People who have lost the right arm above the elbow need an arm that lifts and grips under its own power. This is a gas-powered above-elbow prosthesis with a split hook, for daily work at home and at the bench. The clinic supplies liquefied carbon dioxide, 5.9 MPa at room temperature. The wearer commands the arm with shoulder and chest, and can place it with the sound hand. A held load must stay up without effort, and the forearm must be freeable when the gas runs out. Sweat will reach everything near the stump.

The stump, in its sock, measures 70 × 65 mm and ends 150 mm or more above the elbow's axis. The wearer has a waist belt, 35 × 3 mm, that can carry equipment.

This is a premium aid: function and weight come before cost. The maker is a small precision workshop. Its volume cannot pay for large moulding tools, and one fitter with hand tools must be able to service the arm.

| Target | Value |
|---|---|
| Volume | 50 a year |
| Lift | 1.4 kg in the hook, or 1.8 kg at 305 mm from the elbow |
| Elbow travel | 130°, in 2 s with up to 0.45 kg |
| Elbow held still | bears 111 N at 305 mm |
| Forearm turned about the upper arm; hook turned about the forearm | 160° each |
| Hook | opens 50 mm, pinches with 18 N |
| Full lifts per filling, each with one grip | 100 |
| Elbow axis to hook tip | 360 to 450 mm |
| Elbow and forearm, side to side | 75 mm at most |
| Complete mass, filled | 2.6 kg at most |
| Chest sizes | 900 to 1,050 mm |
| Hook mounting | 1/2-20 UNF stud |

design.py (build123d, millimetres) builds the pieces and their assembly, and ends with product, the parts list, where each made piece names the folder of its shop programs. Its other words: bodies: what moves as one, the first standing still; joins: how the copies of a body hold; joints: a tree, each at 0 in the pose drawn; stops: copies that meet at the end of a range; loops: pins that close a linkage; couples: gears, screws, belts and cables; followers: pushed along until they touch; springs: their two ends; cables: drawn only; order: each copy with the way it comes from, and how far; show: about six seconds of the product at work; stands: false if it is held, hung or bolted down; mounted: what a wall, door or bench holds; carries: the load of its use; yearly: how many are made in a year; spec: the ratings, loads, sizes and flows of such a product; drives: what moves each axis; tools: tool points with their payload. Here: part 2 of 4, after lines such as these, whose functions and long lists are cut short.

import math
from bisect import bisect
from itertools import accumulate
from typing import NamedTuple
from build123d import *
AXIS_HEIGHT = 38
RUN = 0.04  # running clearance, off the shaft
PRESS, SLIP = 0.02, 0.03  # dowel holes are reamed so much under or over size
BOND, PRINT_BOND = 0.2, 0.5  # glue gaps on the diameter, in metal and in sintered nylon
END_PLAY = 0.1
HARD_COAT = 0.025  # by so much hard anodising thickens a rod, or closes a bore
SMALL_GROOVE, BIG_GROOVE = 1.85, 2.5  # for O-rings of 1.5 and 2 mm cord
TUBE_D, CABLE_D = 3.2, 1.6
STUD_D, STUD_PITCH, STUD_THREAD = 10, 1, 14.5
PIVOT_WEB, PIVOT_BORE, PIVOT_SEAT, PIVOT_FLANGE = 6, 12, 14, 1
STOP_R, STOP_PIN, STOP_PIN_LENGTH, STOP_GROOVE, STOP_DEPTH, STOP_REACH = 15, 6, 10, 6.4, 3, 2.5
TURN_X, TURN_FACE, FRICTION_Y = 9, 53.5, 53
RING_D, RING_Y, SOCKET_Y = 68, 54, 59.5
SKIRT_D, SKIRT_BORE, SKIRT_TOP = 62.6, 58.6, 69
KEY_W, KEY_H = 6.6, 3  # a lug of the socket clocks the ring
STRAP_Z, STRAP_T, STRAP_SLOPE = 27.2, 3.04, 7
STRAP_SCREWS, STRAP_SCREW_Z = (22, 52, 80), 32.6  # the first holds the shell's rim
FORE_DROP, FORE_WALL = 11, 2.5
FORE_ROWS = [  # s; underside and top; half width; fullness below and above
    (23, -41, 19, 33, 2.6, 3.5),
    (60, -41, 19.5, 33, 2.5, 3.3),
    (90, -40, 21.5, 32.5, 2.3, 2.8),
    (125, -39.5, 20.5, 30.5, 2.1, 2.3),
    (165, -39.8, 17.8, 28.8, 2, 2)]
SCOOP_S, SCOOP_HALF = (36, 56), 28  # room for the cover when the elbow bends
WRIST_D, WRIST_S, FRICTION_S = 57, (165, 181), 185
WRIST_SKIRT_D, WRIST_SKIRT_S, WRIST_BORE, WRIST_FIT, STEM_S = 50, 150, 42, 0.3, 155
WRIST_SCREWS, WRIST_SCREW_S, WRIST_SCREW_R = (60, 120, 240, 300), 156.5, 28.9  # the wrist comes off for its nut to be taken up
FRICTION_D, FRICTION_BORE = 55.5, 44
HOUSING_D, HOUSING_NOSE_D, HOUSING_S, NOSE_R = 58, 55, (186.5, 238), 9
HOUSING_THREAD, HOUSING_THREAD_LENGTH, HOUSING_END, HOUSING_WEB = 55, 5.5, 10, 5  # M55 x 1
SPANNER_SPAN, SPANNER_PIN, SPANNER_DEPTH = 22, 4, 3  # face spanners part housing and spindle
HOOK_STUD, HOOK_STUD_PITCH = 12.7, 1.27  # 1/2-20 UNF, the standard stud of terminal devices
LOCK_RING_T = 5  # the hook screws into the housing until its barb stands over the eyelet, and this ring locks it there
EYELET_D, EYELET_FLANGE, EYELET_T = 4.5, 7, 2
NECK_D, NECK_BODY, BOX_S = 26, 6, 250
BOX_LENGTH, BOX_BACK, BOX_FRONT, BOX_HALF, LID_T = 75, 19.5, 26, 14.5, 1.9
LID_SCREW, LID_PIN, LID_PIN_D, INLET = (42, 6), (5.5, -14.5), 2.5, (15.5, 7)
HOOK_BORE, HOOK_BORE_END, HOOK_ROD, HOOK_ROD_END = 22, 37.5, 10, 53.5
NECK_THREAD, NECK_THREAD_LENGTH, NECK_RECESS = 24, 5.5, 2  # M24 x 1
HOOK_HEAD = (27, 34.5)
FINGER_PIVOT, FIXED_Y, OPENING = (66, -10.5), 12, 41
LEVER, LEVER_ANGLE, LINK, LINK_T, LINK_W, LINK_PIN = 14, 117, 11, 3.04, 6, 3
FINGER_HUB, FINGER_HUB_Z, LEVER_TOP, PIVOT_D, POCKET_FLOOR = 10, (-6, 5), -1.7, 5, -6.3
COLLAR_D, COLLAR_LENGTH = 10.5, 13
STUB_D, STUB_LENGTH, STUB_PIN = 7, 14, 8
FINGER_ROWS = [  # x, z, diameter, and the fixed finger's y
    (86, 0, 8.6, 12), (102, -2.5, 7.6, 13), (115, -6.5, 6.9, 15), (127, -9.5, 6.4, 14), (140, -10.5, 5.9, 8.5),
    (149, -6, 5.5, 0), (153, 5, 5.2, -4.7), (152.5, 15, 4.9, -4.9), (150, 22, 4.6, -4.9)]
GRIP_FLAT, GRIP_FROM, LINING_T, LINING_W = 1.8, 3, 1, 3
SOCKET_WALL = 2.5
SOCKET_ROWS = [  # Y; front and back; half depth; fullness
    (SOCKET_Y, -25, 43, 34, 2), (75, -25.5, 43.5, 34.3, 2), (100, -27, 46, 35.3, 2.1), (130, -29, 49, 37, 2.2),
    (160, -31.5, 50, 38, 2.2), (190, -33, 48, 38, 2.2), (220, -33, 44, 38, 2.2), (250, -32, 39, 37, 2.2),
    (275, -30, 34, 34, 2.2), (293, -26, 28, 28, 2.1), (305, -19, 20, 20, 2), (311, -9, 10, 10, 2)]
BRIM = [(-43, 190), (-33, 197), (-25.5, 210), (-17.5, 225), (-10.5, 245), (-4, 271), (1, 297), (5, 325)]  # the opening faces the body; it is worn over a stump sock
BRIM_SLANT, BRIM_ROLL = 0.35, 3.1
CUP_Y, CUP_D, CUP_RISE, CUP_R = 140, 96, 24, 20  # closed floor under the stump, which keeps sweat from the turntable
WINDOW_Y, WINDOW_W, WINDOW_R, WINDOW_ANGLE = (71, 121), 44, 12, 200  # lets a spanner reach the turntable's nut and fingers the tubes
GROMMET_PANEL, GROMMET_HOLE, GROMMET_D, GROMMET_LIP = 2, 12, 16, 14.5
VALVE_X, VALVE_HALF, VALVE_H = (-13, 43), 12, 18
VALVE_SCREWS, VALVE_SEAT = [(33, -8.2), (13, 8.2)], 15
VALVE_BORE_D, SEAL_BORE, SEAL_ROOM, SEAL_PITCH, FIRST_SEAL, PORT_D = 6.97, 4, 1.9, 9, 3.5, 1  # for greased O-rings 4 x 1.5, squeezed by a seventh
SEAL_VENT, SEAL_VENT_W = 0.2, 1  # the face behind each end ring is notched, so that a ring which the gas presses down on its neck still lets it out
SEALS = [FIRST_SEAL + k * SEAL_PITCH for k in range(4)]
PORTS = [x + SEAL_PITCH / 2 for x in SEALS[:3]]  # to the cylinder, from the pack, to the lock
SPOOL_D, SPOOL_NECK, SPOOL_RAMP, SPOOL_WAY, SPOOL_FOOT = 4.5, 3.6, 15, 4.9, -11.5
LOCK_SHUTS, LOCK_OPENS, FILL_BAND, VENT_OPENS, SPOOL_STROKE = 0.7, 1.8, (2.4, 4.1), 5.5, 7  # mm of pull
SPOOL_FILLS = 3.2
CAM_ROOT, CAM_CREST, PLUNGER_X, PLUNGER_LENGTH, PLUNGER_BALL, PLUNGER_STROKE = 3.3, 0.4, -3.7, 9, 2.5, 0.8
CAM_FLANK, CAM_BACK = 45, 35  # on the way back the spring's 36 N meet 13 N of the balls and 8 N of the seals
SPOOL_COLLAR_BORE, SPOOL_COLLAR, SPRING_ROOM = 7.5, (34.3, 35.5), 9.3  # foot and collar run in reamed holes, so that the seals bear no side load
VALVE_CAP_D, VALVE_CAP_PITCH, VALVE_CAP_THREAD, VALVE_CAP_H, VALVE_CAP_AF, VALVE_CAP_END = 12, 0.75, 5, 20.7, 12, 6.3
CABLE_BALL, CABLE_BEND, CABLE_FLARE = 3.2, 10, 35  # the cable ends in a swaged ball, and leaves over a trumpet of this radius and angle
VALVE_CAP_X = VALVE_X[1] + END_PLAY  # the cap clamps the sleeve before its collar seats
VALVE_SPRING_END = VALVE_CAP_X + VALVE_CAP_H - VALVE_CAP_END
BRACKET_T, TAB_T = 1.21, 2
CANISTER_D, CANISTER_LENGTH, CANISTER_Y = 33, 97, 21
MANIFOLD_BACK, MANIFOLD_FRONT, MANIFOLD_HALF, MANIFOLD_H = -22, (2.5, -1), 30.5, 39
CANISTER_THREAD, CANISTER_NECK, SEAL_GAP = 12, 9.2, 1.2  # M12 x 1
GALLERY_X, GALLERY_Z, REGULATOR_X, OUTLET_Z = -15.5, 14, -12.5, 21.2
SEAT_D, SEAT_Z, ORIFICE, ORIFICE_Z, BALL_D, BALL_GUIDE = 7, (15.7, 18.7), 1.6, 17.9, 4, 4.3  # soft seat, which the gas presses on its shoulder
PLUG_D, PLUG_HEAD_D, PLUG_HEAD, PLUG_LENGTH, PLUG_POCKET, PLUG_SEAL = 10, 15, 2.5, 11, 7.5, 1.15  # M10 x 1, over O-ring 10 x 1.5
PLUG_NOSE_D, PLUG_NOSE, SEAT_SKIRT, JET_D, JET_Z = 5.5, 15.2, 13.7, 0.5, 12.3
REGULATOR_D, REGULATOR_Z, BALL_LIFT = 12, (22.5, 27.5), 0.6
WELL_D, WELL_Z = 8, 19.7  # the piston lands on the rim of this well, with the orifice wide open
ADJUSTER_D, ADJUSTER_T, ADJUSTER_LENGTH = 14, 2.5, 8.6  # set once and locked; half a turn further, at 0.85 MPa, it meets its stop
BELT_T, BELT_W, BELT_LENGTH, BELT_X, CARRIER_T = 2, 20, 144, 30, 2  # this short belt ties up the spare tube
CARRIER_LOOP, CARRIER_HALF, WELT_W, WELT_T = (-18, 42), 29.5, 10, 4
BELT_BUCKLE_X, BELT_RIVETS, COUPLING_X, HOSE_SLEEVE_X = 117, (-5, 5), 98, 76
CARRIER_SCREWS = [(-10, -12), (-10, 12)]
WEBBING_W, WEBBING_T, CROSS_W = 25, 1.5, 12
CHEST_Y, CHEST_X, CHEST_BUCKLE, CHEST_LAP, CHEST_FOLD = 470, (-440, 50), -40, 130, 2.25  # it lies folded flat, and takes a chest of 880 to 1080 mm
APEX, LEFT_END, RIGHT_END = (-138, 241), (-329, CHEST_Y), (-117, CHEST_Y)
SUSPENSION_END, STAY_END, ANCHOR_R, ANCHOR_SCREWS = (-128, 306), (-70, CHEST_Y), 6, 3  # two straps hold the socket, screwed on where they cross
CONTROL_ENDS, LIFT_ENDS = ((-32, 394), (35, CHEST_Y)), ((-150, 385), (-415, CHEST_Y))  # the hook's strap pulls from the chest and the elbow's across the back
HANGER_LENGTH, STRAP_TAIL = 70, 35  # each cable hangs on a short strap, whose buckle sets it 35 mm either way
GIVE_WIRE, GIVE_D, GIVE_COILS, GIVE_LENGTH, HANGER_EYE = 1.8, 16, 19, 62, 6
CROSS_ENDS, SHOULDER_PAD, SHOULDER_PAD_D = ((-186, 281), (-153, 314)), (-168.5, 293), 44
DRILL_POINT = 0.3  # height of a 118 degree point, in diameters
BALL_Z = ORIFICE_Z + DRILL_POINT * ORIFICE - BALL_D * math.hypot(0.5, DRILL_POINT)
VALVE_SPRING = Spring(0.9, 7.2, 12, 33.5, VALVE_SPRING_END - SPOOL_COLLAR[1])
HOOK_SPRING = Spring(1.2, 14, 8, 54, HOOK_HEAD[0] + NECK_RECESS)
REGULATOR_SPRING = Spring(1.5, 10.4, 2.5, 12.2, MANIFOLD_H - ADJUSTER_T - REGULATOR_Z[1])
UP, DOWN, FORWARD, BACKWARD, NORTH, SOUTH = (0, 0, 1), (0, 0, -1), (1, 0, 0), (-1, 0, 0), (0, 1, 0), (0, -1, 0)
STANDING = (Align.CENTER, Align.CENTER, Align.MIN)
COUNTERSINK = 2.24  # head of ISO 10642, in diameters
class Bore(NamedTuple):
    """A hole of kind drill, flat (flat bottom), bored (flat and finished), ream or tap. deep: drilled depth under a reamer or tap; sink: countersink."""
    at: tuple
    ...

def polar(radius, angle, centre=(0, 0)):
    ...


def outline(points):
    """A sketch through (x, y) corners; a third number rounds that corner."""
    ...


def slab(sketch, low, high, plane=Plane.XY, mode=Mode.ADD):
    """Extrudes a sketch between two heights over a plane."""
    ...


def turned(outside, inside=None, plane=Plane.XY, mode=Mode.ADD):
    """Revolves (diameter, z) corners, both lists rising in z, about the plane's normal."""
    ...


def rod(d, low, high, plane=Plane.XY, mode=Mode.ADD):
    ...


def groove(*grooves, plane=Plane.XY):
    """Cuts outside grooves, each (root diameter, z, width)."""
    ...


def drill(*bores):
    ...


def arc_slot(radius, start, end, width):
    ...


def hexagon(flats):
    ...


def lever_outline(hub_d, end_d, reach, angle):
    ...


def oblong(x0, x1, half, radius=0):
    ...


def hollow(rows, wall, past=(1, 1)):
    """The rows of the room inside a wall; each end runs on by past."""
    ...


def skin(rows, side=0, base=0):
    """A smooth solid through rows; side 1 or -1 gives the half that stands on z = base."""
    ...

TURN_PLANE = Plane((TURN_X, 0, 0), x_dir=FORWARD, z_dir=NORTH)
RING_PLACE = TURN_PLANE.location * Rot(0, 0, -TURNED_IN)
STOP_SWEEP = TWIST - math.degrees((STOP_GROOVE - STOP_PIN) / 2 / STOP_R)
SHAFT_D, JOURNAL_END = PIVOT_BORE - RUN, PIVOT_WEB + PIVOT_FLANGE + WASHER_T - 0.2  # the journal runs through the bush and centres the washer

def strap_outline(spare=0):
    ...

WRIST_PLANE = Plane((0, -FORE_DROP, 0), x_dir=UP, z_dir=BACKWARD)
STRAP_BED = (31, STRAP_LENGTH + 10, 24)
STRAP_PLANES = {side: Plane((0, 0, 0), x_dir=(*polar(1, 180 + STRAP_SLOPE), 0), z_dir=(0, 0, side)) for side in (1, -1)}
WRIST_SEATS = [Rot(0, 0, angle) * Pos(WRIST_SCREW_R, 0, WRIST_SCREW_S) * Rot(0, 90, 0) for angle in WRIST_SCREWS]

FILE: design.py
def make_forearm_shell():
    rows = [(-s, low, -s, high, *rest) for s, low, high, *rest in FORE_ROWS]
    lip = [(-FORE_ROWS[0][0], low + 0.8, -FORE_ROWS[0][0], high - FORE_WALL, half - 1.2, *rest) for _, low, high, half, *rest in FORE_ROWS[:1]]
    room = hollow(rows, FORE_WALL)
    with BuildPart() as beds:  # solid cheeks that hand the elbow's moment to the straps' edges
        for plane in STRAP_PLANES.values():
            slab(oblong(*STRAP_BED), STRAP_Z, STRAP_Z + 8, plane)
        add(skin(hollow(rows, 1)), mode=Mode.INTERSECT)
    with BuildPart() as shell:
        add(skin(rows))
        add(skin([(1 + lip[0][0], lip[0][1] - 0.2, 1 + lip[0][2], *lip[0][3:]), (-30, room[0][1], -30, *room[0][3:]), *room[1:]]), mode=Mode.SUBTRACT)
        start, end = WRIST_SKIRT_S - 1, WRIST_S[0]
        turned([(WRIST_D - 0.5, start), (WRIST_D - 0.5, end - 0.5)], [(WRIST_SKIRT_D, start), (WRIST_SKIRT_D, end - 0.5)], WRIST_PLANE)  # seat of the wrist ring
        rod(WRIST_SKIRT_D + WRIST_FIT, start - 1, end + 1, WRIST_PLANE, Mode.SUBTRACT)
        for seat in (Plane(WRIST_PLANE.location * place) for place in WRIST_SEATS):
            rod(4 * COUNTERSINK + 0.4, 0, 2, seat, Mode.SUBTRACT)
            drill(Bore(seat.origin, -seat.z_dir, 4.4, 5, sink=4 * COUNTERSINK))
        add(beds.part)
        for side, plane in STRAP_PLANES.items():
            for x in STRAP_SCREWS:
                rod(9, STRAP_Z + STRAP_T, STRAP_SCREW_Z, plane.shift_origin(plane.from_local_coords((x, 0, 0))))
                rod(3 * COUNTERSINK + 0.4, STRAP_SCREW_Z, STRAP_SCREW_Z + 2, plane.shift_origin(plane.from_local_coords((x, 0, 0))), Mode.SUBTRACT)
                drill(Bore(plane.from_local_coords((x, 0, STRAP_SCREW_Z)), (0, 0, -side), 3.4, 4, sink=3 * COUNTERSINK))
            slab(strap_outline(0.3), STRAP_Z - 2, STRAP_Z + STRAP_T, plane, Mode.SUBTRACT)  # the gap is packed with resin over release wax
        with BuildSketch(Plane((0, -5, 0), x_dir=BACKWARD, z_dir=NORTH)):
            with Locations((SCOOP_S[0], 0)):
                Ellipse(SCOOP_S[1] - SCOOP_S[0], SCOOP_HALF)
                Rectangle(SCOOP_S[0], 2 * SCOOP_HALF, align=(Align.MAX, Align.CENTER))
        extrude(amount=40, mode=Mode.SUBTRACT)
    return shell.part


WEB_S = WRIST_S[1] - PIVOT_WEB
WRIST_RING = [(WRIST_SKIRT_D - 1, WRIST_SKIRT_S), (WRIST_SKIRT_D, WRIST_SKIRT_S + 0.5), (WRIST_SKIRT_D, WRIST_S[0]), (WRIST_D, WRIST_S[0]),
              (WRIST_D, WRIST_S[1] - 0.4), (WRIST_D - 0.8, WRIST_S[1])]
WRIST_RING_INSIDE = [(WRIST_BORE, WRIST_SKIRT_S), (WRIST_BORE, WEB_S), (PIVOT_SEAT + 0.6, WEB_S), (PIVOT_SEAT, WEB_S + 0.3), (PIVOT_SEAT, WRIST_S[1])]
WRIST_RING_SEAM = (WRIST_D - 1, WRIST_S[0] + 2.5, 0.7)
WRIST_RING_HOLES = [Bore((STOP_R, 0, WRIST_S[1]), DOWN, STOP_PIN - PRESS, PIVOT_WEB + 1, "ream", PIVOT_WEB + 2),
                    *(Bore((*polar(16, angle), WRIST_S[1]), DOWN, 9, PIVOT_WEB + 0.5) for angle in range(45, 360, 45))]  # save weight
WRIST_RING_TAPS = [Bore((*polar(WRIST_SKIRT_D / 2, angle), WRIST_SCREW_S), (*polar(-1, angle), 0), 4, 5.5, "tap", 7, 0.7) for angle in WRIST_SCREWS]


def make_wrist_ring():
    with BuildPart() as ring:
        turned(WRIST_RING, WRIST_RING_INSIDE)
        groove(WRIST_RING_SEAM)
        drill(*WRIST_RING_HOLES, *WRIST_RING_TAPS)
    return ring.part


FRICTION_RING = [(FRICTION_D, WRIST_S[1]), (FRICTION_D, FRICTION_S)]
FRICTION_RING_INSIDE = [(FRICTION_BORE, WRIST_S[1]), (FRICTION_BORE, FRICTION_S)]


def make_friction_ring():
    with BuildPart() as ring:
        turned(FRICTION_RING, FRICTION_RING_INSIDE)
    return ring.part


SPINDLE_FACE, SPINDLE_END = WRIST_S[1] + 0.5, HOUSING_S[0] + HOUSING_THREAD_LENGTH
SPINDLE = [(STUD_D - 1.6, STEM_S), (STUD_D, STEM_S + 0.8), (STUD_D, WRIST_S[1] - JOURNAL_END), (SHAFT_D, WRIST_S[1] - JOURNAL_END + 1), (SHAFT_D, SPINDLE_FACE, 0.5),
           (FRICTION_BORE - 1, SPINDLE_FACE), (FRICTION_BORE - 0.2, SPINDLE_FACE + 0.4), (FRICTION_BORE - 0.2, FRICTION_S),
           (HOUSING_D - 0.4, FRICTION_S), (HOUSING_D - 0.4, HOUSING_S[0]), (HOUSING_THREAD, HOUSING_S[0]),
           (HOUSING_THREAD, SPINDLE_END - 0.7), (HOUSING_THREAD - 1.4, SPINDLE_END)]
SPINDLE_INSIDE = [(5.5, STEM_S), (4.5, STEM_S + 0.5), (4.5, FRICTION_S + 1), (6.5, FRICTION_S + 2), (50, FRICTION_S + 2), (50, SPINDLE_END)]
SPINDLE_RELIEF = (HOUSING_THREAD - 1.4, HOUSING_S[0], 1.5)
SPINDLE_HOLES = [Bore((-SPANNER_SPAN / 2, side * SPANNER_SPAN / 2, SPINDLE_FACE), UP, SPANNER_PIN, SPANNER_DEPTH) for side in (1, -1)]  # reached through the wrist ring


def make_wrist_spindle():
    with BuildPart() as spindle:
        turned(SPINDLE, SPINDLE_INSIDE)
        groove(SPINDLE_RELIEF)
        slab(arc_slot(STOP_R, -STOP_SWEEP, STOP_SWEEP, STOP_GROOVE), SPINDLE_FACE, SPINDLE_FACE + STOP_DEPTH, mode=Mode.SUBTRACT)
        drill(*SPINDLE_HOLES)
    return spindle.part


HOUSING_FLOOR = HOUSING_S[1] - HOUSING_END
HOUSING = [(HOUSING_D, HOUSING_S[0]), (HOUSING_NOSE_D, HOUSING_S[1], NOSE_R), (NECK_D, HOUSING_S[1])]
HOUSING_INSIDE = [(HOUSING_THREAD, HOUSING_S[0]), (HOUSING_THREAD, SPINDLE_END + 0.5), (HOUSING_THREAD - 1, SPINDLE_END + 0.5), (HOUSING_THREAD - 1, SPINDLE_END + 3),
                  (HOUSING_NOSE_D - 3, HOUSING_FLOOR, 3), (HOOK_STUD, HOUSING_FLOOR), (HOOK_STUD, HOUSING_S[1])]
HOUSING_TUBE = Bore((INLET[1], -INLET[0], HOUSING_S[1]), DOWN, EYELET_D + 0.1, HOUSING_WEB + 1)  # marked out with the housing screwed home on its spindle
HOUSING_HOLES = [Bore((side * SPANNER_SPAN / 2, 0, HOUSING_S[1]), DOWN, SPANNER_PIN, SPANNER_DEPTH) for side in (1, -1)]


def housing_hollow():
    with BuildSketch() as sketch:  # saves weight round the threaded boss
        Circle(23)
        Circle(10, mode=Mode.SUBTRACT)
    return sketch.sketch


def make_wrist_housing():
    with BuildPart() as housing:
        turned(HOUSING, HOUSING_INSIDE)
        slab(housing_hollow(), HOUSING_FLOOR, HOUSING_S[1] - HOUSING_WEB, mode=Mode.SUBTRACT)
        drill(HOUSING_TUBE, *HOUSING_HOLES)
    return housing.part


# Hook

NECK_LENGTH = BOX_S - HOUSING_S[1]
NECK_TAIL = 0.5 - NECK_LENGTH - HOUSING_END
NECK = [(HOOK_STUD - 1.8, NECK_TAIL), (HOOK_STUD, NECK_TAIL + 0.9), (HOOK_STUD, -NECK_BODY), (NECK_D - 0.8, -NECK_BODY), (NECK_D, 0.4 - NECK_BODY), (NECK_D, 0),
        (NECK_THREAD, 0), (NECK_THREAD, NECK_THREAD_LENGTH - 0.7), (NECK_THREAD - 1.4, NECK_THREAD_LENGTH)]
NECK_RELIEFS = [(11, -NECK_BODY - 2, 2), (NECK_THREAD - 1.4, 0, 1.5)]
NECK_POCKET = Bore((0, 0, NECK_THREAD_LENGTH), DOWN, HOOK_SPRING.outer + 1, NECK_THREAD_LENGTH + NECK_RECESS, "flat")
NECK_VENT = Bore((NECK_D / 2, 0, -2.7), BACKWARD, 3, 10)  # also takes the pin spanner


def make_hook_neck():
    with BuildPart() as neck:
        turned(NECK)
        groove(*NECK_RELIEFS)
        drill(NECK_POCKET, NECK_VENT)
    return neck.part


LOCK_RING = [(NECK_D, 0), (NECK_D, LOCK_RING_T - 0.4), (NECK_D - 0.8, LOCK_RING_T)]
LOCK_RING_THREAD = Bore((0, 0, LOCK_RING_T), DOWN, HOOK_STUD, LOCK_RING_T + 3, "tap", LOCK_RING_T + 6, HOOK_STUD_PITCH)
LOCK_RING_HOLES = [Bore((*polar(NECK_D / 2, angle), LOCK_RING_T / 2), (*polar(-1, angle), 0), NECK_VENT.d, 3) for angle in (90, 180, 270)]  # for the pin spanner


def make_hook_lock_ring():
    with BuildPart() as ring:
        turned(LOCK_RING)
        drill(LOCK_RING_THREAD, *LOCK_RING_HOLES)
    return ring.part


def piston_pin(opening):
    """Where the link's pin stands on the piston's axis, with the finger so far open."""
    x, y = polar(LEVER, LEVER_ANGLE - opening, FINGER_PIVOT)
    return x - math.sqrt(LINK**2 - y**2)


PIN_X, LEVER_PIN = piston_pin(OPENING), polar(LEVER, LEVER_ANGLE - OPENING, FINGER_PIVOT)
HOOK_STROKE = PIN_X - piston_pin(0)
BOX = [(0, -BOX_BACK, 1.5), (BOX_LENGTH, -BOX_FRONT, 1.5), (BOX_LENGTH, BOX_FRONT, 1.5), (0, BOX_BACK, 1.5)]
BOX_POCKET = [(HOOK_ROD_END, -18, 3.5), (65, -18), (BOX_LENGTH - 3, -24.3, 3.5), (BOX_LENGTH + 4, -24.3), (BOX_LENGTH + 4, -5.3), (BOX_LENGTH - 1.8, -5.3),
              (BOX_LENGTH - 1.8, 7.2, 3.5), (HOOK_ROD_END, 7.2, 3.5)]
BOX_HOLLOWS = [[(40, -20.5, 3.5), (51, -21.5, 3.5), (51, -7.5, 3.5), (40, -7.5, 3.5)], [(40.5, 11, 3.5), (58, 11, 3.5), (58, 22, 3.5), (40.5, 20.5, 3.5)]]  # save weight
BOX_HOLLOW_FLOOR = 2 - BOX_HALF
CROSS_X = HOOK_BORE_END - 1.5
CROSS_Y = BOX_BACK + (BOX_FRONT - BOX_BACK) * CROSS_X / BOX_LENGTH
BOX_BACK_HOLES = [Bore((0, 0, 0), FORWARD, HOOK_BORE, HOOK_BORE_END, "bored"),
                  Bore((0, 0, 0), FORWARD, NECK_THREAD, NECK_THREAD_LENGTH + 0.5, "tap", NECK_THREAD_LENGTH + 2.5, 1),
                  Bore((HOOK_BORE_END, 0, 0), FORWARD, HOOK_ROD, HOOK_ROD_END - HOOK_BORE_END + 1, "ream", HOOK_ROD_END - HOOK_BORE_END + 2, sink=HOOK_ROD + 1),
                  Bore((0, *INLET), FORWARD, 5, 5, "tap", 7, 0.8), Bore((0, *INLET), FORWARD, 3.2, CROSS_X + 1)]
BOX_CROSS_HOLE = Bore((CROSS_X, CROSS_Y + 0.2, INLET[1]), SOUTH, 3, 4.5, "tap", 15.5, 0.5)
BOX_TOP_HOLES = [Bore((*LID_SCREW, BOX_HALF), DOWN, 4, 7.5, "tap", 9, 0.7), Bore((*LID_PIN, BOX_HALF), DOWN, LID_PIN_D - PRESS, 4.1, "ream", 5),
                 Bore((*FINGER_PIVOT, POCKET_FLOOR), DOWN, PIVOT_D, BOX_HALF + POCKET_FLOOR + 1, "ream", BOX_HALF + POCKET_FLOOR + 2),
                 Bore((BOX_LENGTH - STUB_PIN, FIXED_Y, BOX_HALF), DOWN, 3 - PRESS, 21, "ream", 22),
                 Bore((PIN_X, 0, POCKET_FLOOR), DOWN, 6, BOX_HALF + POCKET_FLOOR + 0.5)]  # takes an anvil under the link's pin, and lets that be punched out
BOX_STUB_HOLE = Bore((BOX_LENGTH, FIXED_Y, 0), BACKWARD, STUB_D + BOND, STUB_LENGTH + 0.5, "flat")


def make_hook_box():
    with BuildPart() as box:
        slab(outline(BOX), -BOX_HALF, BOX_HALF)
        slab(outline(BOX_POCKET), POCKET_FLOOR, BOX_HALF, mode=Mode.SUBTRACT)
        for corners in BOX_HOLLOWS:
            slab(outline(corners), BOX_HOLLOW_FLOOR, BOX_HALF, mode=Mode.SUBTRACT)
        drill(*BOX_BACK_HOLES, BOX_CROSS_HOLE, *BOX_TOP_HOLES, BOX_STUB_HOLE)
    return box.part


PIVOT_TIP = 4


def make_hook_cover():
    with BuildPart() as cover:
        with BuildSketch():
            add(outline(BOX))
            for at, d in ((LID_SCREW, 4.5), (LID_PIN, LID_PIN_D + 0.3), (FINGER_PIVOT, PIVOT_TIP + 0.3)):
                with Locations(at):
                    Circle(d / 2, mode=Mode.SUBTRACT)
        extrude(amount=LID_T)
    return cover.part


HEAD_D, HOOK_ROD_D, HOOK_NOSE = HOOK_BORE - 0.08 - 2 * HARD_COAT, HOOK_ROD - RUN - 2 * HARD_COAT, round(PIN_X + 3, 1)
HOOK_PISTON = [(10.4, HOOK_HEAD[0] - 4), (11.4, HOOK_HEAD[0] - 3.5), (11.4, HOOK_HEAD[0]), (HEAD_D, HOOK_HEAD[0]), (HEAD_D, HOOK_HEAD[1] - 0.6), (HEAD_D - 1.2, HOOK_HEAD[1]),
               (13, HOOK_HEAD[1]), (13, HOOK_BORE_END), (HOOK_ROD_D, HOOK_BORE_END), (HOOK_ROD_D, HOOK_NOSE - 0.6), (HOOK_ROD_D - 1.2, HOOK_NOSE)]
HOOK_GROOVES = [(18.5, HOOK_HEAD[0] + 2.5, BIG_GROOVE), (7.55, HOOK_ROD_END - 4, SMALL_GROOVE)]  # for O-rings 18 x 2 and 7.5 x 1.5
FORK_W, FORK_ROOT = 3.3, round(PIN_X - 4, 1)
FORK_PIN = Bore((HOOK_ROD / 2, 0, PIN_X), BACKWARD, LINK_PIN - PRESS, HOOK_ROD + 1, "ream", HOOK_ROD + 2)


def make_hook_piston():
    with BuildPart() as piston:
        turned(HOOK_PISTON)
        groove(*HOOK_GROOVES)
        slab(oblong(-FORK_W / 2, FORK_W / 2, HOOK_ROD), FORK_ROOT, HOOK_NOSE, mode=Mode.SUBTRACT)
        drill(FORK_PIN)
    return piston.part


LINK_HOLES = [Bore((x, 0, LINK_T), DOWN, LINK_PIN + SLIP, LINK_T + 1, "ream", LINK_T + 2) for x in (0, LINK)]


def link_outline():
    with BuildSketch() as sketch:
        SlotCenterPoint((LINK / 2, 0), (LINK, 0), LINK_W)
    return sketch.sketch


def make_hook_link():
    with BuildPart() as link:
        slab(link_outline(), 0, LINK_T)
        drill(*LINK_HOLES)
    return link.part


PIVOT_PIN_D, PIVOT_SHOULDER, PIVOT_TOP = PIVOT_D - 0.03, FINGER_HUB_Z[1] + 0.3, BOX_HALF + LID_T
FINGER_PIN = [(PIVOT_PIN_D - 0.8, 0.5 - BOX_HALF), (PIVOT_PIN_D, 0.9 - BOX_HALF), (PIVOT_PIN_D, PIVOT_SHOULDER), (7.5, PIVOT_SHOULDER), (7.5, BOX_HALF - END_PLAY),
              (PIVOT_TIP, BOX_HALF - END_PLAY), (PIVOT_TIP, PIVOT_TOP - 0.3), (PIVOT_TIP - 0.6, PIVOT_TOP)]


def make_finger_pivot():
    with BuildPart() as pin:
        turned(FINGER_PIN)
    return pin.part


def finger_sections(rows):
    """Planes across a finger's centre line, parallel to y, each with the half width and height of its oval."""
    line = Edge.make_spline([Vector(x, y, z) for x, z, d, y in rows], [Vector(FORWARD), Vector(rows[-1][0] - rows[-2][0] - 1, 0, rows[-1][1] - rows[-2][1])])
    marks = [0, *accumulate(math.dist((a[0], a[1], a[3]), (b[0], b[1], b[3])) for a, b in zip(rows, rows[1:]))]
    sections = []
    for t in (k / 19 for k in range(20)):
        k = min(bisect(marks, t * marks[-1]), len(rows) - 1)
        radius = (rows[k - 1][2] + (rows[k][2] - rows[k - 1][2]) * (t * marks[-1] - marks[k - 1]) / (marks[k] - marks[k - 1])) / 2
        way = line.tangent_at(t)
        level = Vector(way.X, 0, way.Z)
        sections.append((Plane(line.position_at(t), x_dir=NORTH, z_dir=level), radius / level.length, radius))
    return sections


def finger_blade(rows):
    ovals = [Wire([Edge.make_ellipse(high + 0.01, wide, plane)]) for plane, high, wide in finger_sections(rows)]
    blade = Solid.make_loft(ovals)
    return blade.fillet(1.5, [blade.edges().sort_by(Axis.Z)[-1]])


MOVING_ROWS = [(0, 0, 9, 0), (10, 0, 9, 0), *((x - FINGER_PIVOT[0], z, d, 0) for x, z, d, y in FINGER_ROWS)]
FIXED_ROWS = [(x - BOX_LENGTH, z, d, y - FIXED_Y) for x, z, d, y in FINGER_ROWS]
GATE_D, GATE_REACH = 6, FINGER_HUB / 2 + 0.5
LEVER_END, LEVER_W = polar(LEVER, LEVER_ANGLE), 6.4
MOVING_HOLES = [Bore((0, 0, FINGER_HUB_Z[1]), DOWN, PIVOT_D, 12, "ream", 13), Bore((*LEVER_END, LEVER_TOP), DOWN, LINK_PIN - PRESS, 5.5, "ream", 6.5)]
FIXED_HOLE = Bore((-STUB_PIN, 0, STUB_D / 2), DOWN, 3, STUB_D + 1, "ream", STUB_D + 2)


def make_moving_finger(holes=MOVING_HOLES):
    with BuildPart() as finger:
        slab(lever_outline(FINGER_HUB, LEVER_W, LEVER, LEVER_ANGLE), FINGER_HUB_Z[0], LEVER_TOP)
        rod(FINGER_HUB, LEVER_TOP, FINGER_HUB_Z[1])
        add(finger_blade(MOVING_ROWS))
        rod(GATE_D, 0, GATE_REACH, Plane.XZ)  # pad for the casting's gate
        with Locations((MOVING_ROWS[-1][0], GRIP_FLAT, GRIP_FROM)):
            Box(20, 5, 30, align=(Align.CENTER, Align.MIN, Align.MIN), mode=Mode.SUBTRACT)
        drill(*holes)
    return finger.part


def make_fixed_finger(holes=(FIXED_HOLE,)):
    with BuildPart() as finger:
        turned([(STUB_D - 1, -STUB_LENGTH), (STUB_D, 0.5 - STUB_LENGTH), (STUB_D, 0), (COLLAR_D, 0), (COLLAR_D, COLLAR_LENGTH, 0.8), (STUB_D, COLLAR_LENGTH)], plane=Plane.YZ)
        add(finger_blade(FIXED_ROWS))
        with Locations((FIXED_ROWS[-1][0], FIXED_ROWS[-1][3] - GRIP_FLAT, GRIP_FROM)):
            Box(20, 5, 30, align=(Align.CENTER, Align.MAX, Align.MIN), mode=Mode.SUBTRACT)
        drill(*holes)
    return finger.part


LINING = [(153.1, 6.5), (152.8, 13), (151.1, 19)]


def make_finger_lining():
    with BuildPart() as lining:
        with BuildSketch():
            with BuildLine():
                arc = ThreePointArc(*[(x - LINING[0][0], z) for x, z in LINING])
            SlotArc(arc, LINING_W)
        extrude(amount=LINING_T)
    return lining.part


# Socket and valves


def on_socket(y, angle, radius, lean=0, heading=0):
    """A seat on the socket: round from its back toward the outer side by angle; x points up the arm, less heading."""
    return Pos(TURN_X, y, 0) * Rot(0, angle, 0) * Pos(0, 0, radius) * Rot(-lean, 0, 0) * Rot(0, 0, 90 + heading)


HOOK_VALVE = on_socket(244, 34, 39.2, 8, -8) * Pos(-18, 0, 0)
BRACKET = on_socket(80, 60, 40.5, 3, 23) * Pos(-23, 0, 0)
ELBOW_VALVE = BRACKET * Pos(0, 0, BRACKET_T)
TAB = on_socket(136, 18, 38.6, -2, 10)
PORT = on_socket(81, 12, 34.7, -2)
HOOK_PORT, ELBOW_PORT = on_socket(121, 60, 39.3, -5), on_socket(105, 128, 37.6, -5)
GROMMET_PLACES = (PORT, HOOK_PORT, ELBOW_PORT)
FERRULE, FERRULE_LENGTH = on_socket(201, 15, 44, -2, 8) * Rot(0, 90, 0), 10
ANCHOR = Pos(6, 298, 4 * WEBBING_T - AXIS_HEIGHT) * Rot(180, 0, 0)
ANCHOR_SEATS = [ANCHOR * Pos(*polar(ANCHOR_R, 30 + 360 * k / ANCHOR_SCREWS)) for k in range(ANCHOR_SCREWS)]
TAB_SCREW, TAB_LUG, TAB_EYE_Z = (-8, -2), (10, -7), 7
TAB_PEG, TAB_PEG_D = (3, 0), 3  # a peg of the socket keeps the tab from turning
FAIRLEADS = [HOOK_VALVE * Pos(x, VALVE_HALF + 3.5, -1.5) for x in (2, 32)]  # lead the elbow's cable past the hook's valve
TEE_PLACE = Pos(13, 101, 18.5) * Rot(0, 225, 0) * Rot(0, 0, 90)
INSERT_D, INSERT_LENGTH, INSERT_HOLE = 4, 4, 5.6  # the holes are blind, so that nothing meets the skin


def fairlead(length, height):
    """A lug with a flared eye for a cable, about the x axis."""
    with BuildPart() as lug:
        slab(outline([(-3, -height), (3, -height), (3, 3, 2.9), (-3, 3, 2.9)]), -length / 2, length / 2, Plane.YZ)
        turned([(4.2, -length / 2), (CABLE_D + 0.4, 0, CABLE_BEND), (4.2, length / 2)], plane=Plane.YZ, mode=Mode.SUBTRACT)
    return lug.part


def brim_cut():
    with BuildPart() as cut:
        with BuildSketch(Plane.XY.offset(-50)):
            with BuildLine():
                brim = Spline(*[(x - 50 * BRIM_SLANT, y) for x, y in BRIM])
                Polyline(brim @ 1, (-90, BRIM[-1][1]), (-90, BRIM[0][1]), brim @ 0)
            make_face()
        extrude(amount=110, dir=(BRIM_SLANT, 0, 1))
    return cut.part


def brim_roll(outside, inside):
    """A round bead that buries the brim's cut edge. Its centre line runs on the outer skin."""
    edge = (inside - brim_cut()).faces().sort_by(Axis.X)[0].outer_wire()
    line = Edge.make_spline([outside.shell().closest_points(edge @ (k / 48))[0] for k in range(48)], periodic=True)
    outward = Vector(-1, 0.3, BRIM_SLANT)
    rings = [Wire.make_circle(BRIM_ROLL, Plane(line @ t, x_dir=(line % t).cross(outward).cross(line % t), z_dir=line % t)) for t in (k / 60 for k in range(60))]
    return Solid.make_loft([*rings, rings[0]])

def make_socket():
    rows = [(front, y, back, y, half, full, full) for y, front, back, half, full in SOCKET_ROWS]
    outside, inside = skin(rows), skin(hollow(rows, SOCKET_WALL, (1, -1)))
    with BuildPart() as room:
        add(inside)
        turned([(0, CUP_Y), (CUP_D / 2, CUP_Y, CUP_R), (CUP_D, CUP_Y + CUP_RISE)],  # the cup under the stump
               [(0, CUP_Y + SOCKET_WALL), (CUP_D / 2 - 2, CUP_Y + SOCKET_WALL, CUP_R), (CUP_D - 3.5, CUP_Y + CUP_RISE + 1.8)], TURN_PLANE, Mode.SUBTRACT)
    with BuildPart() as socket:
        add(outside)
        slab(oblong(-6, 38, VALVE_HALF, 2), -16, 0, Plane(HOOK_VALVE))
        add([place * fairlead(8, 12) for place in FAIRLEADS])
        slab(oblong(9, 38, VALVE_HALF, 2), -14, 0, Plane(BRACKET))
        slab(oblong(-13, 17, 6, 4), -4, 0, Plane(TAB))
        rod(TAB_PEG_D, 0, 1, Plane(TAB * Pos(*TAB_PEG)))
        rod(WEBBING_W - 2, -24, 0, Plane(ANCHOR))
        add(room.part, mode=Mode.SUBTRACT)
        add(brim_cut(), mode=Mode.SUBTRACT)
        add(brim_roll(outside, inside))
        turned([(RING_D - 1.5, SOCKET_Y + 0.5), (RING_D - 1.5, SKIRT_TOP + 1)], [(SKIRT_D, SOCKET_Y + 0.5), (SKIRT_D, SKIRT_TOP + 1)], TURN_PLANE)
        rod(SKIRT_D + PRINT_BOND, SOCKET_Y - 1, SKIRT_TOP + 2, TURN_PLANE, Mode.SUBTRACT)
        slab(oblong(SKIRT_BORE / 2, SKIRT_D / 2 + 1, KEY_W / 2 - 0.2), SKIRT_TOP - KEY_H + 0.3, SKIRT_TOP + 1, Plane(RING_PLACE))
        slab(oblong(*WINDOW_Y, WINDOW_W / 2, WINDOW_R), 15, 45, Plane(on_socket(0, WINDOW_ANGLE, 0)), Mode.SUBTRACT)
        for place in GROMMET_PLACES:  # flat panels for the grommets
            rod(GROMMET_D + 3, -GROMMET_PANEL, 0, Plane(place))
            rod(GROMMET_D + 1, 0, 4, Plane(place), Mode.SUBTRACT)
            rod(GROMMET_D + 1, -GROMMET_PANEL - 4, -GROMMET_PANEL, Plane(place), Mode.SUBTRACT)
            rod(GROMMET_HOLE, -6, 4, Plane(place), Mode.SUBTRACT)
        for place in INSERT_PLACES:
            if place.position.Y < CUP_Y:
                rod(INSERT_D + 4, -INSERT_HOLE - 1, -1, Plane(place))
            rod(INSERT_D, -INSERT_HOLE, 1, Plane(place), Mode.SUBTRACT)
    return socket.part


INSERT_PLACES = [*(seat * Pos(*at) for seat in (HOOK_VALVE, BRACKET) for at in VALVE_SCREWS), TAB * Pos(*TAB_SCREW), *ANCHOR_SEATS]
TAB_OUTLINE = [(-22, 2, 4), (-14, -8, 4), (19, -12, 3), (20, 7, 3), (-4, 8, 15)]
TAB_EYE = Pos(*TAB_LUG, TAB_EYE_Z) * Rot(0, 0, 8)


def make_cable_tab():
    with BuildPart() as tab:
        slab(outline(TAB_OUTLINE), 0, TAB_T)
        add(TAB_EYE * fairlead(10, TAB_EYE_Z))
        drill(Bore((*TAB_SCREW, TAB_T), DOWN, 3.4, TAB_T + 1), Bore((*TAB_PEG, 0), UP, TAB_PEG_D + 0.4, 1.1, "flat"))
    return tab.part


WING_X, WING_ROOT, WING_W, WING_ANGLE, WING_BEND = (14, 34), VALVE_HALF + 1.5, 11, 25, 1.5
WING_EYE, BRACKET_HOLE = (22, 5.5), 3.5  # the eye takes a harness snap
WING = Pos(0, WING_ROOT, 0) * Rot(-WING_ANGLE, 0, 0)


def make_valve_bracket():
    tip = polar(WING_W, -WING_ANGLE, (WING_ROOT, 0))
    side = outline([(VALVE_HALF, 0), (WING_ROOT, 0, WING_BEND), tip, polar(BRACKET_T, 90 - WING_ANGLE, tip),
                    (WING_ROOT + BRACKET_T * math.tan(math.radians(WING_ANGLE / 2)), BRACKET_T, WING_BEND + BRACKET_T), (VALVE_HALF, BRACKET_T)])
    with BuildPart() as bracket:
        with BuildSketch():
            add(oblong(*VALVE_X, VALVE_HALF, 2))
            with Locations(*VALVE_SCREWS):
                Circle(BRACKET_HOLE / 2, mode=Mode.SUBTRACT)
        extrude(amount=BRACKET_T)
        slab(side, *WING_X, Plane.YZ)
        rod(BRACKET_HOLE, -1, BRACKET_T + 1, Plane(WING * Pos(*WING_EYE)), Mode.SUBTRACT)
    return bracket.part


SPOOL_Z, SEAL_FLOOR, SEAL_ROOF = VALVE_H / 2, SEALS[0] - SEAL_ROOM / 2, SEALS[-1] + SEAL_ROOM / 2
VALVE_STEP = SEAL_ROOF + 1.5
VALVE_THREAD = Bore((VALVE_X[1], 0, SPOOL_Z), BACKWARD, VALVE_CAP_D, VALVE_CAP_THREAD + 1, "tap", 0, VALVE_CAP_PITCH)
VALVE_BORE = [Bore((VALVE_X[1], 0, SPOOL_Z), BACKWARD, VALVE_THREAD.pilot, VALVE_X[1] - VALVE_STEP, "flat"), VALVE_THREAD,
              Bore((VALVE_STEP, 0, SPOOL_Z), BACKWARD, VALVE_BORE_D, VALVE_STEP - SEAL_FLOOR, "bored", sink=VALVE_BORE_D + 0.4),
              Bore((SEAL_FLOOR, 0, SPOOL_Z), BACKWARD, SPOOL_D + SLIP, SEAL_FLOOR - SPOOL_FOOT, "bored")]
VALVE_BREATHER = Bore((VALVE_X[0], 0, SPOOL_Z), FORWARD, 1.5, 3.5)
EXHAUST_D = 1.5
VALVE_EXHAUST = Bore((SEAL_FLOOR + SEAL_VENT - EXHAUST_D / 2, VALVE_HALF, SPOOL_Z), SOUTH, EXHAUST_D, VALVE_HALF - 1)
VALVE_PLUNGERS = {side: Bore((PLUNGER_X, side * VALVE_HALF, SPOOL_Z), (0, -side, 0), 4, VALVE_HALF - 1.3, "tap", VALVE_HALF, 0.7) for side in (1, -1)}
VALVE_PORTS = [bore for x in PORTS for bore in (Bore((x, -VALVE_HALF, SPOOL_Z), NORTH, 5, 4.3, "tap", 5.6, 0.8), Bore((x, -VALVE_HALF, SPOOL_Z), NORTH, PORT_D, 9.5))]
VALVE_HOLES = [bore for at in VALVE_SCREWS for bore in (Bore((*at, VALVE_H), DOWN, 3.4, VALVE_H + 1), Bore((*at, VALVE_H), DOWN, 6, VALVE_H - VALVE_SEAT, "flat"))]


def make_valve_body():
    with BuildPart() as body:
        slab(oblong(*VALVE_X, VALVE_HALF, 2), 0, VALVE_H)
        drill(*VALVE_BORE, VALVE_BREATHER, VALVE_EXHAUST, *VALVE_PLUNGERS.values(), *VALVE_PORTS, *VALVE_HOLES)
    return body.part


def ramp(z, way, neck=SPOOL_NECK):
    """The corners of a ramp between neck and land that meets the seals' free bore at z; way 1 has the land above."""
    return [(d, z + way * (d - SEAL_BORE) / 2 / math.tan(math.radians(SPOOL_RAMP))) for d in (neck, SPOOL_D)][::way]


SPOOL_END, SPOOL_STEM, SPOOL_COLLAR_D, COLLAR_FLAT = VALVE_SPRING_END - SPOOL_STROKE, 5.2, SPOOL_COLLAR_BORE - RUN, 2.9
CAM_RISE, CAM_FALL = ((SPOOL_D - CAM_ROOT) / 2 / math.tan(math.radians(angle)) for angle in (CAM_FLANK, CAM_BACK))
CAM_FOOT = PLUNGER_X - SPOOL_FILLS - PLUNGER_BALL / 2 * math.tan(math.radians(CAM_FLANK / 2))
SPOOL_CAM = [(CAM_ROOT, CAM_FOOT - CAM_RISE - CAM_CREST - CAM_FALL), (SPOOL_D, CAM_FOOT - CAM_RISE - CAM_CREST), (SPOOL_D, CAM_FOOT - CAM_RISE), (CAM_ROOT, CAM_FOOT)]
SPOOL_LANDS = [*ramp(SEALS[0] - VENT_OPENS, 1, CAM_ROOT), *ramp(SEALS[1] - FILL_BAND[1], -1), *ramp(SEALS[1] - FILL_BAND[0], 1),
               *ramp(SEALS[2] - SPOOL_STROKE - 0.6, -1), *ramp(SEALS[2] - LOCK_OPENS, 1), *ramp(SEALS[3] - LOCK_SHUTS, -1)]
SPOOL = [(CAM_ROOT, SPOOL_FOOT), *SPOOL_CAM, *SPOOL_LANDS, (SPOOL_NECK, SPOOL_COLLAR[0]), (SPOOL_COLLAR_D, SPOOL_COLLAR[0]), (SPOOL_COLLAR_D, SPOOL_COLLAR[1]),
         (SPOOL_STEM, SPOOL_COLLAR[1]), (SPOOL_STEM, SPOOL_END - 0.2), (SPOOL_STEM - 0.4, SPOOL_END)]
# The cable's ball hooks into this keyhole, and the spring keeps it there
KEYHOLE = Bore((SPOOL_STEM / 2, 0, SPOOL_END - 4), BACKWARD, CABLE_BALL + 0.1, SPOOL_STEM + 0.5)
KEYHOLE_SLOT = oblong(KEYHOLE.at[2] - 1, SPOOL_END + 2, CABLE_D / 2 + 0.1)
KEYHOLE_PLANE, KEYHOLE_FLOOR = Plane((0, 0, 0), x_dir=UP, z_dir=FORWARD), -CABLE_D / 2 - 0.1
COLLAR_CUT = oblong(SPOOL_COLLAR[0] - 1, SPOOL_COLLAR[1] + 1, SPOOL_COLLAR_D)  # lets the lock's exhaust past the collar


def make_valve_spool():
    with BuildPart() as spool:
        turned(SPOOL)
        slab(COLLAR_CUT, COLLAR_FLAT, SPOOL_COLLAR_D, KEYHOLE_PLANE, Mode.SUBTRACT)
        slab(KEYHOLE_SLOT, KEYHOLE_FLOOR, SPOOL_STEM, KEYHOLE_PLANE, Mode.SUBTRACT)
        drill(KEYHOLE)
    return spool.part


SPACER_D, SPACER_HALF = 6.85, (SEAL_PITCH - SEAL_ROOM) / 2
SPACER = [(SPACER_D, -SPACER_HALF), (SPACER_D, SPACER_HALF)]
SPACER_GROOVE = (6.2, -1.25, 2.5)
SPACER_HOLES = [Bore((0, 0, SPACER_HALF), DOWN, SPOOL_WAY, 2 * SPACER_HALF + 1), Bore((SPACER_D / 2, 0, 0), BACKWARD, 1.5, SPACER_D + 0.5)]


def make_valve_spacer():
    with BuildPart() as spacer:
        turned(SPACER)
        groove(SPACER_GROOVE)
        drill(*SPACER_HOLES)
    return spacer.part


VALVE_SLEEVE_D, SLEEVE_PILOT, SLEEVE_SHOULDER, VALVE_SLEEVE_END = VALVE_THREAD.pilot - 0.2, VALVE_BORE_D - SLIP, VALVE_CAP_X - VALVE_CAP_THREAD, SPOOL_COLLAR[1] + SPOOL_STROKE + 0.5
VALVE_SLEEVE = [(SLEEVE_PILOT, SEAL_ROOF), (SLEEVE_PILOT, VALVE_STEP), (VALVE_SLEEVE_D, VALVE_STEP), (VALVE_SLEEVE_D, SLEEVE_SHOULDER),
                (SPRING_ROOM - 0.2, SLEEVE_SHOULDER), (SPRING_ROOM - 0.2, VALVE_SLEEVE_END)]
VALVE_SLEEVE_HOLES = [Bore((0, 0, VALVE_SLEEVE_END), DOWN, d, VALVE_SLEEVE_END - z, kind) for d, z, kind in (
    (SPOOL_WAY, SEAL_ROOF - 1, "drill"), (SPOOL_COLLAR_BORE, SPOOL_COLLAR[0] - 0.6, "bored"))]
VALVE_SLEEVE_VENT = oblong(-VALVE_SLEEVE_D / 2, VALVE_SLEEVE_D / 2, SEAL_VENT_W / 2)


def make_valve_sleeve():
    with BuildPart() as sleeve:
        turned(VALVE_SLEEVE)
        drill(*VALVE_SLEEVE_HOLES)
        slab(VALVE_SLEEVE_VENT, SEAL_ROOF, SEAL_ROOF + SEAL_VENT, mode=Mode.SUBTRACT)
    return sleeve.part


CAP_COLLAR_D, CAP_COLLAR, CAP_NOSE_D, CAP_THROAT, CAP_FLARE = 14, 6, 10, 4, 2.8
VALVE_CAP = [(VALVE_CAP_D - 1.2, -VALVE_CAP_THREAD), (VALVE_CAP_D, 0.6 - VALVE_CAP_THREAD), (VALVE_CAP_D, 0), (CAP_COLLAR_D, 0), (CAP_COLLAR_D, CAP_COLLAR - 0.5),
             (CAP_COLLAR_D - 1, CAP_COLLAR), (CAP_NOSE_D, CAP_COLLAR), (CAP_NOSE_D, VALVE_CAP_H - 0.4), (CAP_NOSE_D - 0.8, VALVE_CAP_H)]
VALVE_CAP_INSIDE = [(CAP_THROAT, -VALVE_CAP_THREAD), (CAP_THROAT, VALVE_CAP_H - CAP_FLARE, CABLE_BEND),  # passes the cable with its ball, and vents the lock
                    (CAP_THROAT + 2 * CAP_FLARE * math.tan(math.radians(CABLE_FLARE)), VALVE_CAP_H)]
VALVE_CAP_RELIEF = (VALVE_CAP_D - 1, -1.1, 1.1)
VALVE_CAP_HOLES = [Bore((0, 0, -VALVE_CAP_THREAD), UP, d, x - SLEEVE_SHOULDER, "flat") for d, x in ((VALVE_SPRING.outer + 0.5, VALVE_SPRING_END), (SPRING_ROOM, VALVE_SLEEVE_END + 0.3))]
VALVE_CAP_FLATS = 1.5  # height at which the spanner flats begin


def make_valve_cap():
    with BuildPart() as cap:
        turned(VALVE_CAP, VALVE_CAP_INSIDE)
        groove(VALVE_CAP_RELIEF)
        with BuildSketch(Plane.XY.offset(VALVE_CAP_FLATS)):
            Rectangle(20, 20)
            Rectangle(20, VALVE_CAP_AF, mode=Mode.SUBTRACT)
        extrude(amount=VALVE_CAP_H, mode=Mode.SUBTRACT)
        drill(*VALVE_CAP_HOLES)
    return cap.part


# Gas pack

CANISTER_Z = CANISTER_D / 2
CANISTER_SEATS = [(x, side * CANISTER_Y, CANISTER_Z) for x, side in zip(MANIFOLD_FRONT, (-1, 1))]
CANISTER_DEPTH = CANISTER_NECK + SEAL_GAP
CANISTER_LOCKS = [(x - 4, y, z - CANISTER_THREAD / 2) for x, y, z in CANISTER_SEATS]  # set screws under the carrier bear on the necks
FILTER_D, FILTER_T = 7, 1.5
MANIFOLD = [(MANIFOLD_BACK, -MANIFOLD_HALF, 1.5), (MANIFOLD_FRONT[0], -MANIFOLD_HALF, 1.5), (MANIFOLD_FRONT[0], 6, 6), (MANIFOLD_FRONT[1], 10, 6),
            (MANIFOLD_FRONT[1], MANIFOLD_HALF, 1.5), (MANIFOLD_BACK, MANIFOLD_HALF, 1.5)]
MANIFOLD_FACE = [*(bore for at in CANISTER_SEATS for bore in (Bore(at, BACKWARD, CANISTER_THREAD - 1, CANISTER_DEPTH, "flat"),
                                                              Bore(at, BACKWARD, CANISTER_THREAD, CANISTER_DEPTH - 1.6, "tap", 0, 1),
                                                              Bore(at, BACKWARD, FILTER_D - PRESS, CANISTER_DEPTH + FILTER_T, "bored"),
                                                              Bore(at, BACKWARD, 4, at[0] - GALLERY_X + 1))),
                 Bore((MANIFOLD_FRONT[0], 0, OUTLET_Z), BACKWARD, 5, 4.3, "tap", 5.6, 0.8), Bore((MANIFOLD_FRONT[0], 0, OUTLET_Z), BACKWARD, 2.9, 12)]
MANIFOLD_ENDS = {side: [Bore((GALLERY_X, side * MANIFOLD_HALF, GALLERY_Z), (0, -side, 0), 5, 4.3, "tap", 5.6, 0.8),
                        Bore((GALLERY_X, side * MANIFOLD_HALF, GALLERY_Z), (0, -side, 0), 3, MANIFOLD_HALF)] for side in (1, -1)}
MANIFOLD_TOP = [Bore((REGULATOR_X, 0, MANIFOLD_H), DOWN, REGULATOR_D, MANIFOLD_H - REGULATOR_Z[0] + BALL_LIFT, "bored"),
                Bore((REGULATOR_X, 0, MANIFOLD_H), DOWN, ADJUSTER_D, ADJUSTER_LENGTH - 1.2, "tap", ADJUSTER_LENGTH + 0.4, 1),
                Bore((REGULATOR_X, 0, MANIFOLD_H), DOWN, WELL_D, MANIFOLD_H - WELL_Z, "flat")]
MANIFOLD_FOOT = [Bore((REGULATOR_X, 0, 0), UP, PLUG_D, PLUG_LENGTH + 1, "tap", 0, 1),
                 *(Bore((REGULATOR_X, 0, 0), UP, d, depth, kind) for d, depth, kind in (
                     (PLUG_HEAD_D + 0.5, PLUG_HEAD, "flat"), (PLUG_D + 3, PLUG_HEAD + PLUG_SEAL, "flat"), (PLUG_D - 1, SEAT_Z[0], "flat"), (SEAT_D, SEAT_Z[1], "bored"))),
                 Bore((REGULATOR_X, 0, SEAT_Z[1]), UP, 2.5, WELL_Z - SEAT_Z[1] + 0.5), *(Bore((*at, 0), UP, 3, 5, "tap", 7, 0.5) for at in CARRIER_SCREWS),
                 *(Bore((x, y, 0), UP, 4, z + 2, "tap", z + 3.5, 0.7) for x, y, z in CANISTER_LOCKS)]


def make_manifold():
    with BuildPart() as manifold:
        slab(outline(MANIFOLD), 0, MANIFOLD_H)
        drill(*MANIFOLD_FACE, *MANIFOLD_ENDS[1], *MANIFOLD_ENDS[-1], *MANIFOLD_TOP, *MANIFOLD_FOOT)
    return manifold.part


SEAT = [(SEAT_D + 0.06, SEAT_SKIRT), (SEAT_D + 0.06, SEAT_Z[1] - 0.9), (SEAT_D - 0.7, SEAT_Z[1])]
SEAT_HOLES = [Bore((0, 0, SEAT_SKIRT), UP, PLUG_NOSE_D, SEAT_Z[0] - SEAT_SKIRT, "flat"),
              Bore((0, 0, SEAT_Z[0]), UP, BALL_GUIDE, ORIFICE_Z - DRILL_POINT * (BALL_GUIDE - ORIFICE) - SEAT_Z[0]), Bore((0, 0, SEAT_Z[0]), UP, ORIFICE, SEAT_Z[1] - SEAT_Z[0] + 1)]


def make_regulator_seat():
    with BuildPart() as seat:
        turned(SEAT)
        drill(*SEAT_HOLES)
    return seat.part


PLUG = [(PLUG_HEAD_D - 0.6, 0), (PLUG_HEAD_D, 0.3), (PLUG_HEAD_D, PLUG_HEAD), (PLUG_D, PLUG_HEAD), (PLUG_D, PLUG_LENGTH - 0.7), (PLUG_D - 1.4, PLUG_LENGTH),
        (PLUG_NOSE_D + 0.08, PLUG_LENGTH), (PLUG_NOSE_D + 0.08, PLUG_NOSE - 0.5), (PLUG_NOSE_D - 0.3, PLUG_NOSE)]
PLUG_RELIEF = (PLUG_D - 1.4, PLUG_HEAD, 1.5)
PLUG_HOLES = [Bore((0, 0, PLUG_NOSE), DOWN, BALL_GUIDE, PLUG_NOSE - PLUG_POCKET, "flat"), Bore((0, 0, 0), UP, 5, 4.2), Bore((-PLUG_NOSE_D / 2 - 0.1, 0, JET_Z), FORWARD, JET_D, 1.5)]
PLUG_AF, PLUG_SOCKET = 5.05, 3.2  # for a hexagon key


def make_regulator_plug():
    with BuildPart() as plug:
        turned(PLUG)
        groove(PLUG_RELIEF)
        drill(*PLUG_HOLES)
        slab(hexagon(PLUG_AF), 0, PLUG_SOCKET, mode=Mode.SUBTRACT)
    return plug.part


REGULATOR_PISTON = [(1.1, BALL_Z + BALL_D / 2), (1.1, WELL_Z + BALL_LIFT + 0.2), (4, REGULATOR_Z[0]), (REGULATOR_D - 0.66, REGULATOR_Z[0]), (REGULATOR_D - 0.06, REGULATOR_Z[0] + 0.3),
                    (REGULATOR_D - 0.06, REGULATOR_Z[1]), (7, REGULATOR_Z[1]), (7, REGULATOR_Z[1] + 3)]
REGULATOR_GROOVE = (9.35, (sum(REGULATOR_Z) - SMALL_GROOVE) / 2, SMALL_GROOVE)  # for O-ring 9 x 1.5


def make_regulator_piston():
    with BuildPart() as piston:
        turned(REGULATOR_PISTON)
        groove(REGULATOR_GROOVE)
    return piston.part


ADJUSTER_THREAD = ADJUSTER_LENGTH - 2
ADJUSTER = [(ADJUSTER_D - 1.3, -ADJUSTER_LENGTH), (ADJUSTER_D - 1.3, -ADJUSTER_THREAD), (ADJUSTER_D, 0.65 - ADJUSTER_THREAD), (ADJUSTER_D, 0)]
ADJUSTER_POCKET = Bore((0, 0, -ADJUSTER_LENGTH), UP, REGULATOR_SPRING.outer + 0.4, ADJUSTER_LENGTH - ADJUSTER_T, "flat")
ADJUSTER_HOLE, ADJUSTER_AF = Bore((0, 0, 0), DOWN, 4, ADJUSTER_T + 1), 4.05  # for a hexagon key; it vents the spring's room


def make_regulator_screw():
    with BuildPart() as screw:
        turned(ADJUSTER)
        drill(ADJUSTER_POCKET)
        slab(hexagon(ADJUSTER_AF), -ADJUSTER_T, 0, mode=Mode.SUBTRACT)
    return screw.part


CARRIER_H, DRIVER_HOLE = 2 * CARRIER_T + WELT_T, 7
CARRIER_LEAVES = [(CARRIER_LOOP[1], 2, DRIVER_HOLE), (CANISTER_LENGTH, 8, 3.4)]  # free end, its corners' radius and the holes, of the flap and of the bed


def carrier_leaf(end, corner, hole):
    with BuildSketch() as sketch:
        add(outline([(CARRIER_LOOP[0], -CARRIER_HALF), (end, -CARRIER_HALF, corner), (end, CARRIER_HALF, corner), (CARRIER_LOOP[0], CARRIER_HALF)]))
        with Locations(*CARRIER_SCREWS):
            Circle(hole / 2, mode=Mode.SUBTRACT)
    return sketch.sketch


def make_carrier():
    with BuildPart() as carrier:
        slab(Pos(CARRIER_LOOP[0], CARRIER_H / 2) * fold(WELT_T / 2, True, CARRIER_T), -CARRIER_HALF, CARRIER_HALF, Plane.XZ)
        for leaf, z in zip(CARRIER_LEAVES, (0, CARRIER_H - CARRIER_T)):
            slab(carrier_leaf(*leaf), z, z + CARRIER_T)
    return carrier.part


def make_carrier_welt():
    with BuildPart() as welt:
        slab(oblong(-WELT_W, 0, CARRIER_HALF, 2), 0, WELT_T)
    return welt.part


def make_belt():
    with BuildPart() as belt:
        slab(oblong(0, BELT_LENGTH, BELT_W / 2, 2), 0, BELT_T)
        drill(*(Bore((BELT_BUCKLE_X, y, BELT_T), DOWN, RIVET_D + 0.2, BELT_T + 1) for y in BELT_RIVETS))
    return belt.part


# Harness

RIVET_D, LARGE_WASHER_T = 4, 0.8


def laid(start, end, layer, rise=0):
    """The place of a strap that lies on so many others, and on rise more at its end."""
    heading, slope = math.atan2(end[1] - start[1], end[0] - start[0]), math.atan2(rise * WEBBING_T, math.dist(start, end))
    return Pos(*start, layer * WEBBING_T) * Rot(0, 0, math.degrees(heading)) * Rot(0, -math.degrees(slope), 0)


def webbing(length, width=WEBBING_W, holes=(), hole_d=RIVET_D + 0.2):
    """A strap with rounded ends that runs along x and reaches half its width past both ends of its length."""
    with BuildPart() as strap:
        with BuildSketch():
            add(oblong(-width / 2, length + width / 2, width / 2, 0.45 * width))
            for hole in holes:
                with Locations(hole):
                    Circle(hole_d / 2, mode=Mode.SUBTRACT)
        extrude(amount=WEBBING_T)
    return strap.part


def make_back_strap():
    return webbing(math.dist(APEX, LEFT_END), holes=[(0, 0)])


def make_front_strap():
    return webbing(math.dist(APEX, RIGHT_END), holes=[(0, 0)])


def make_hanger_strap():
    return webbing(HANGER_LENGTH, holes=[(0, 0)], hole_d=HANGER_EYE + 0.5)


def make_control_strap():
    return webbing(math.dist(*CONTROL_ENDS) - STRAP_TAIL)


def make_lift_strap():
    return webbing(math.dist(*LIFT_ENDS) - STRAP_TAIL)


def make_cross_strap():
    return webbing(math.dist(*CROSS_ENDS), CROSS_W)


def make_shoulder_pad():
    with BuildPart() as pad:
        Cylinder(SHOULDER_PAD_D / 2, WEBBING_T, align=STANDING)
    return pad.part


CHEST_RUN, CHEST_JOIN = CHEST_X[1] - CHEST_X[0], CHEST_BUCKLE - CHEST_X[0]
CHEST_FOLDS = [(CHEST_RUN, CHEST_FOLD, CHEST_JOIN - CHEST_LAP / 2), (0, CHEST_FOLD + WEBBING_T / 2 + 0.05, CHEST_JOIN + CHEST_LAP / 2)]  # x, inner radius, and x of the free end
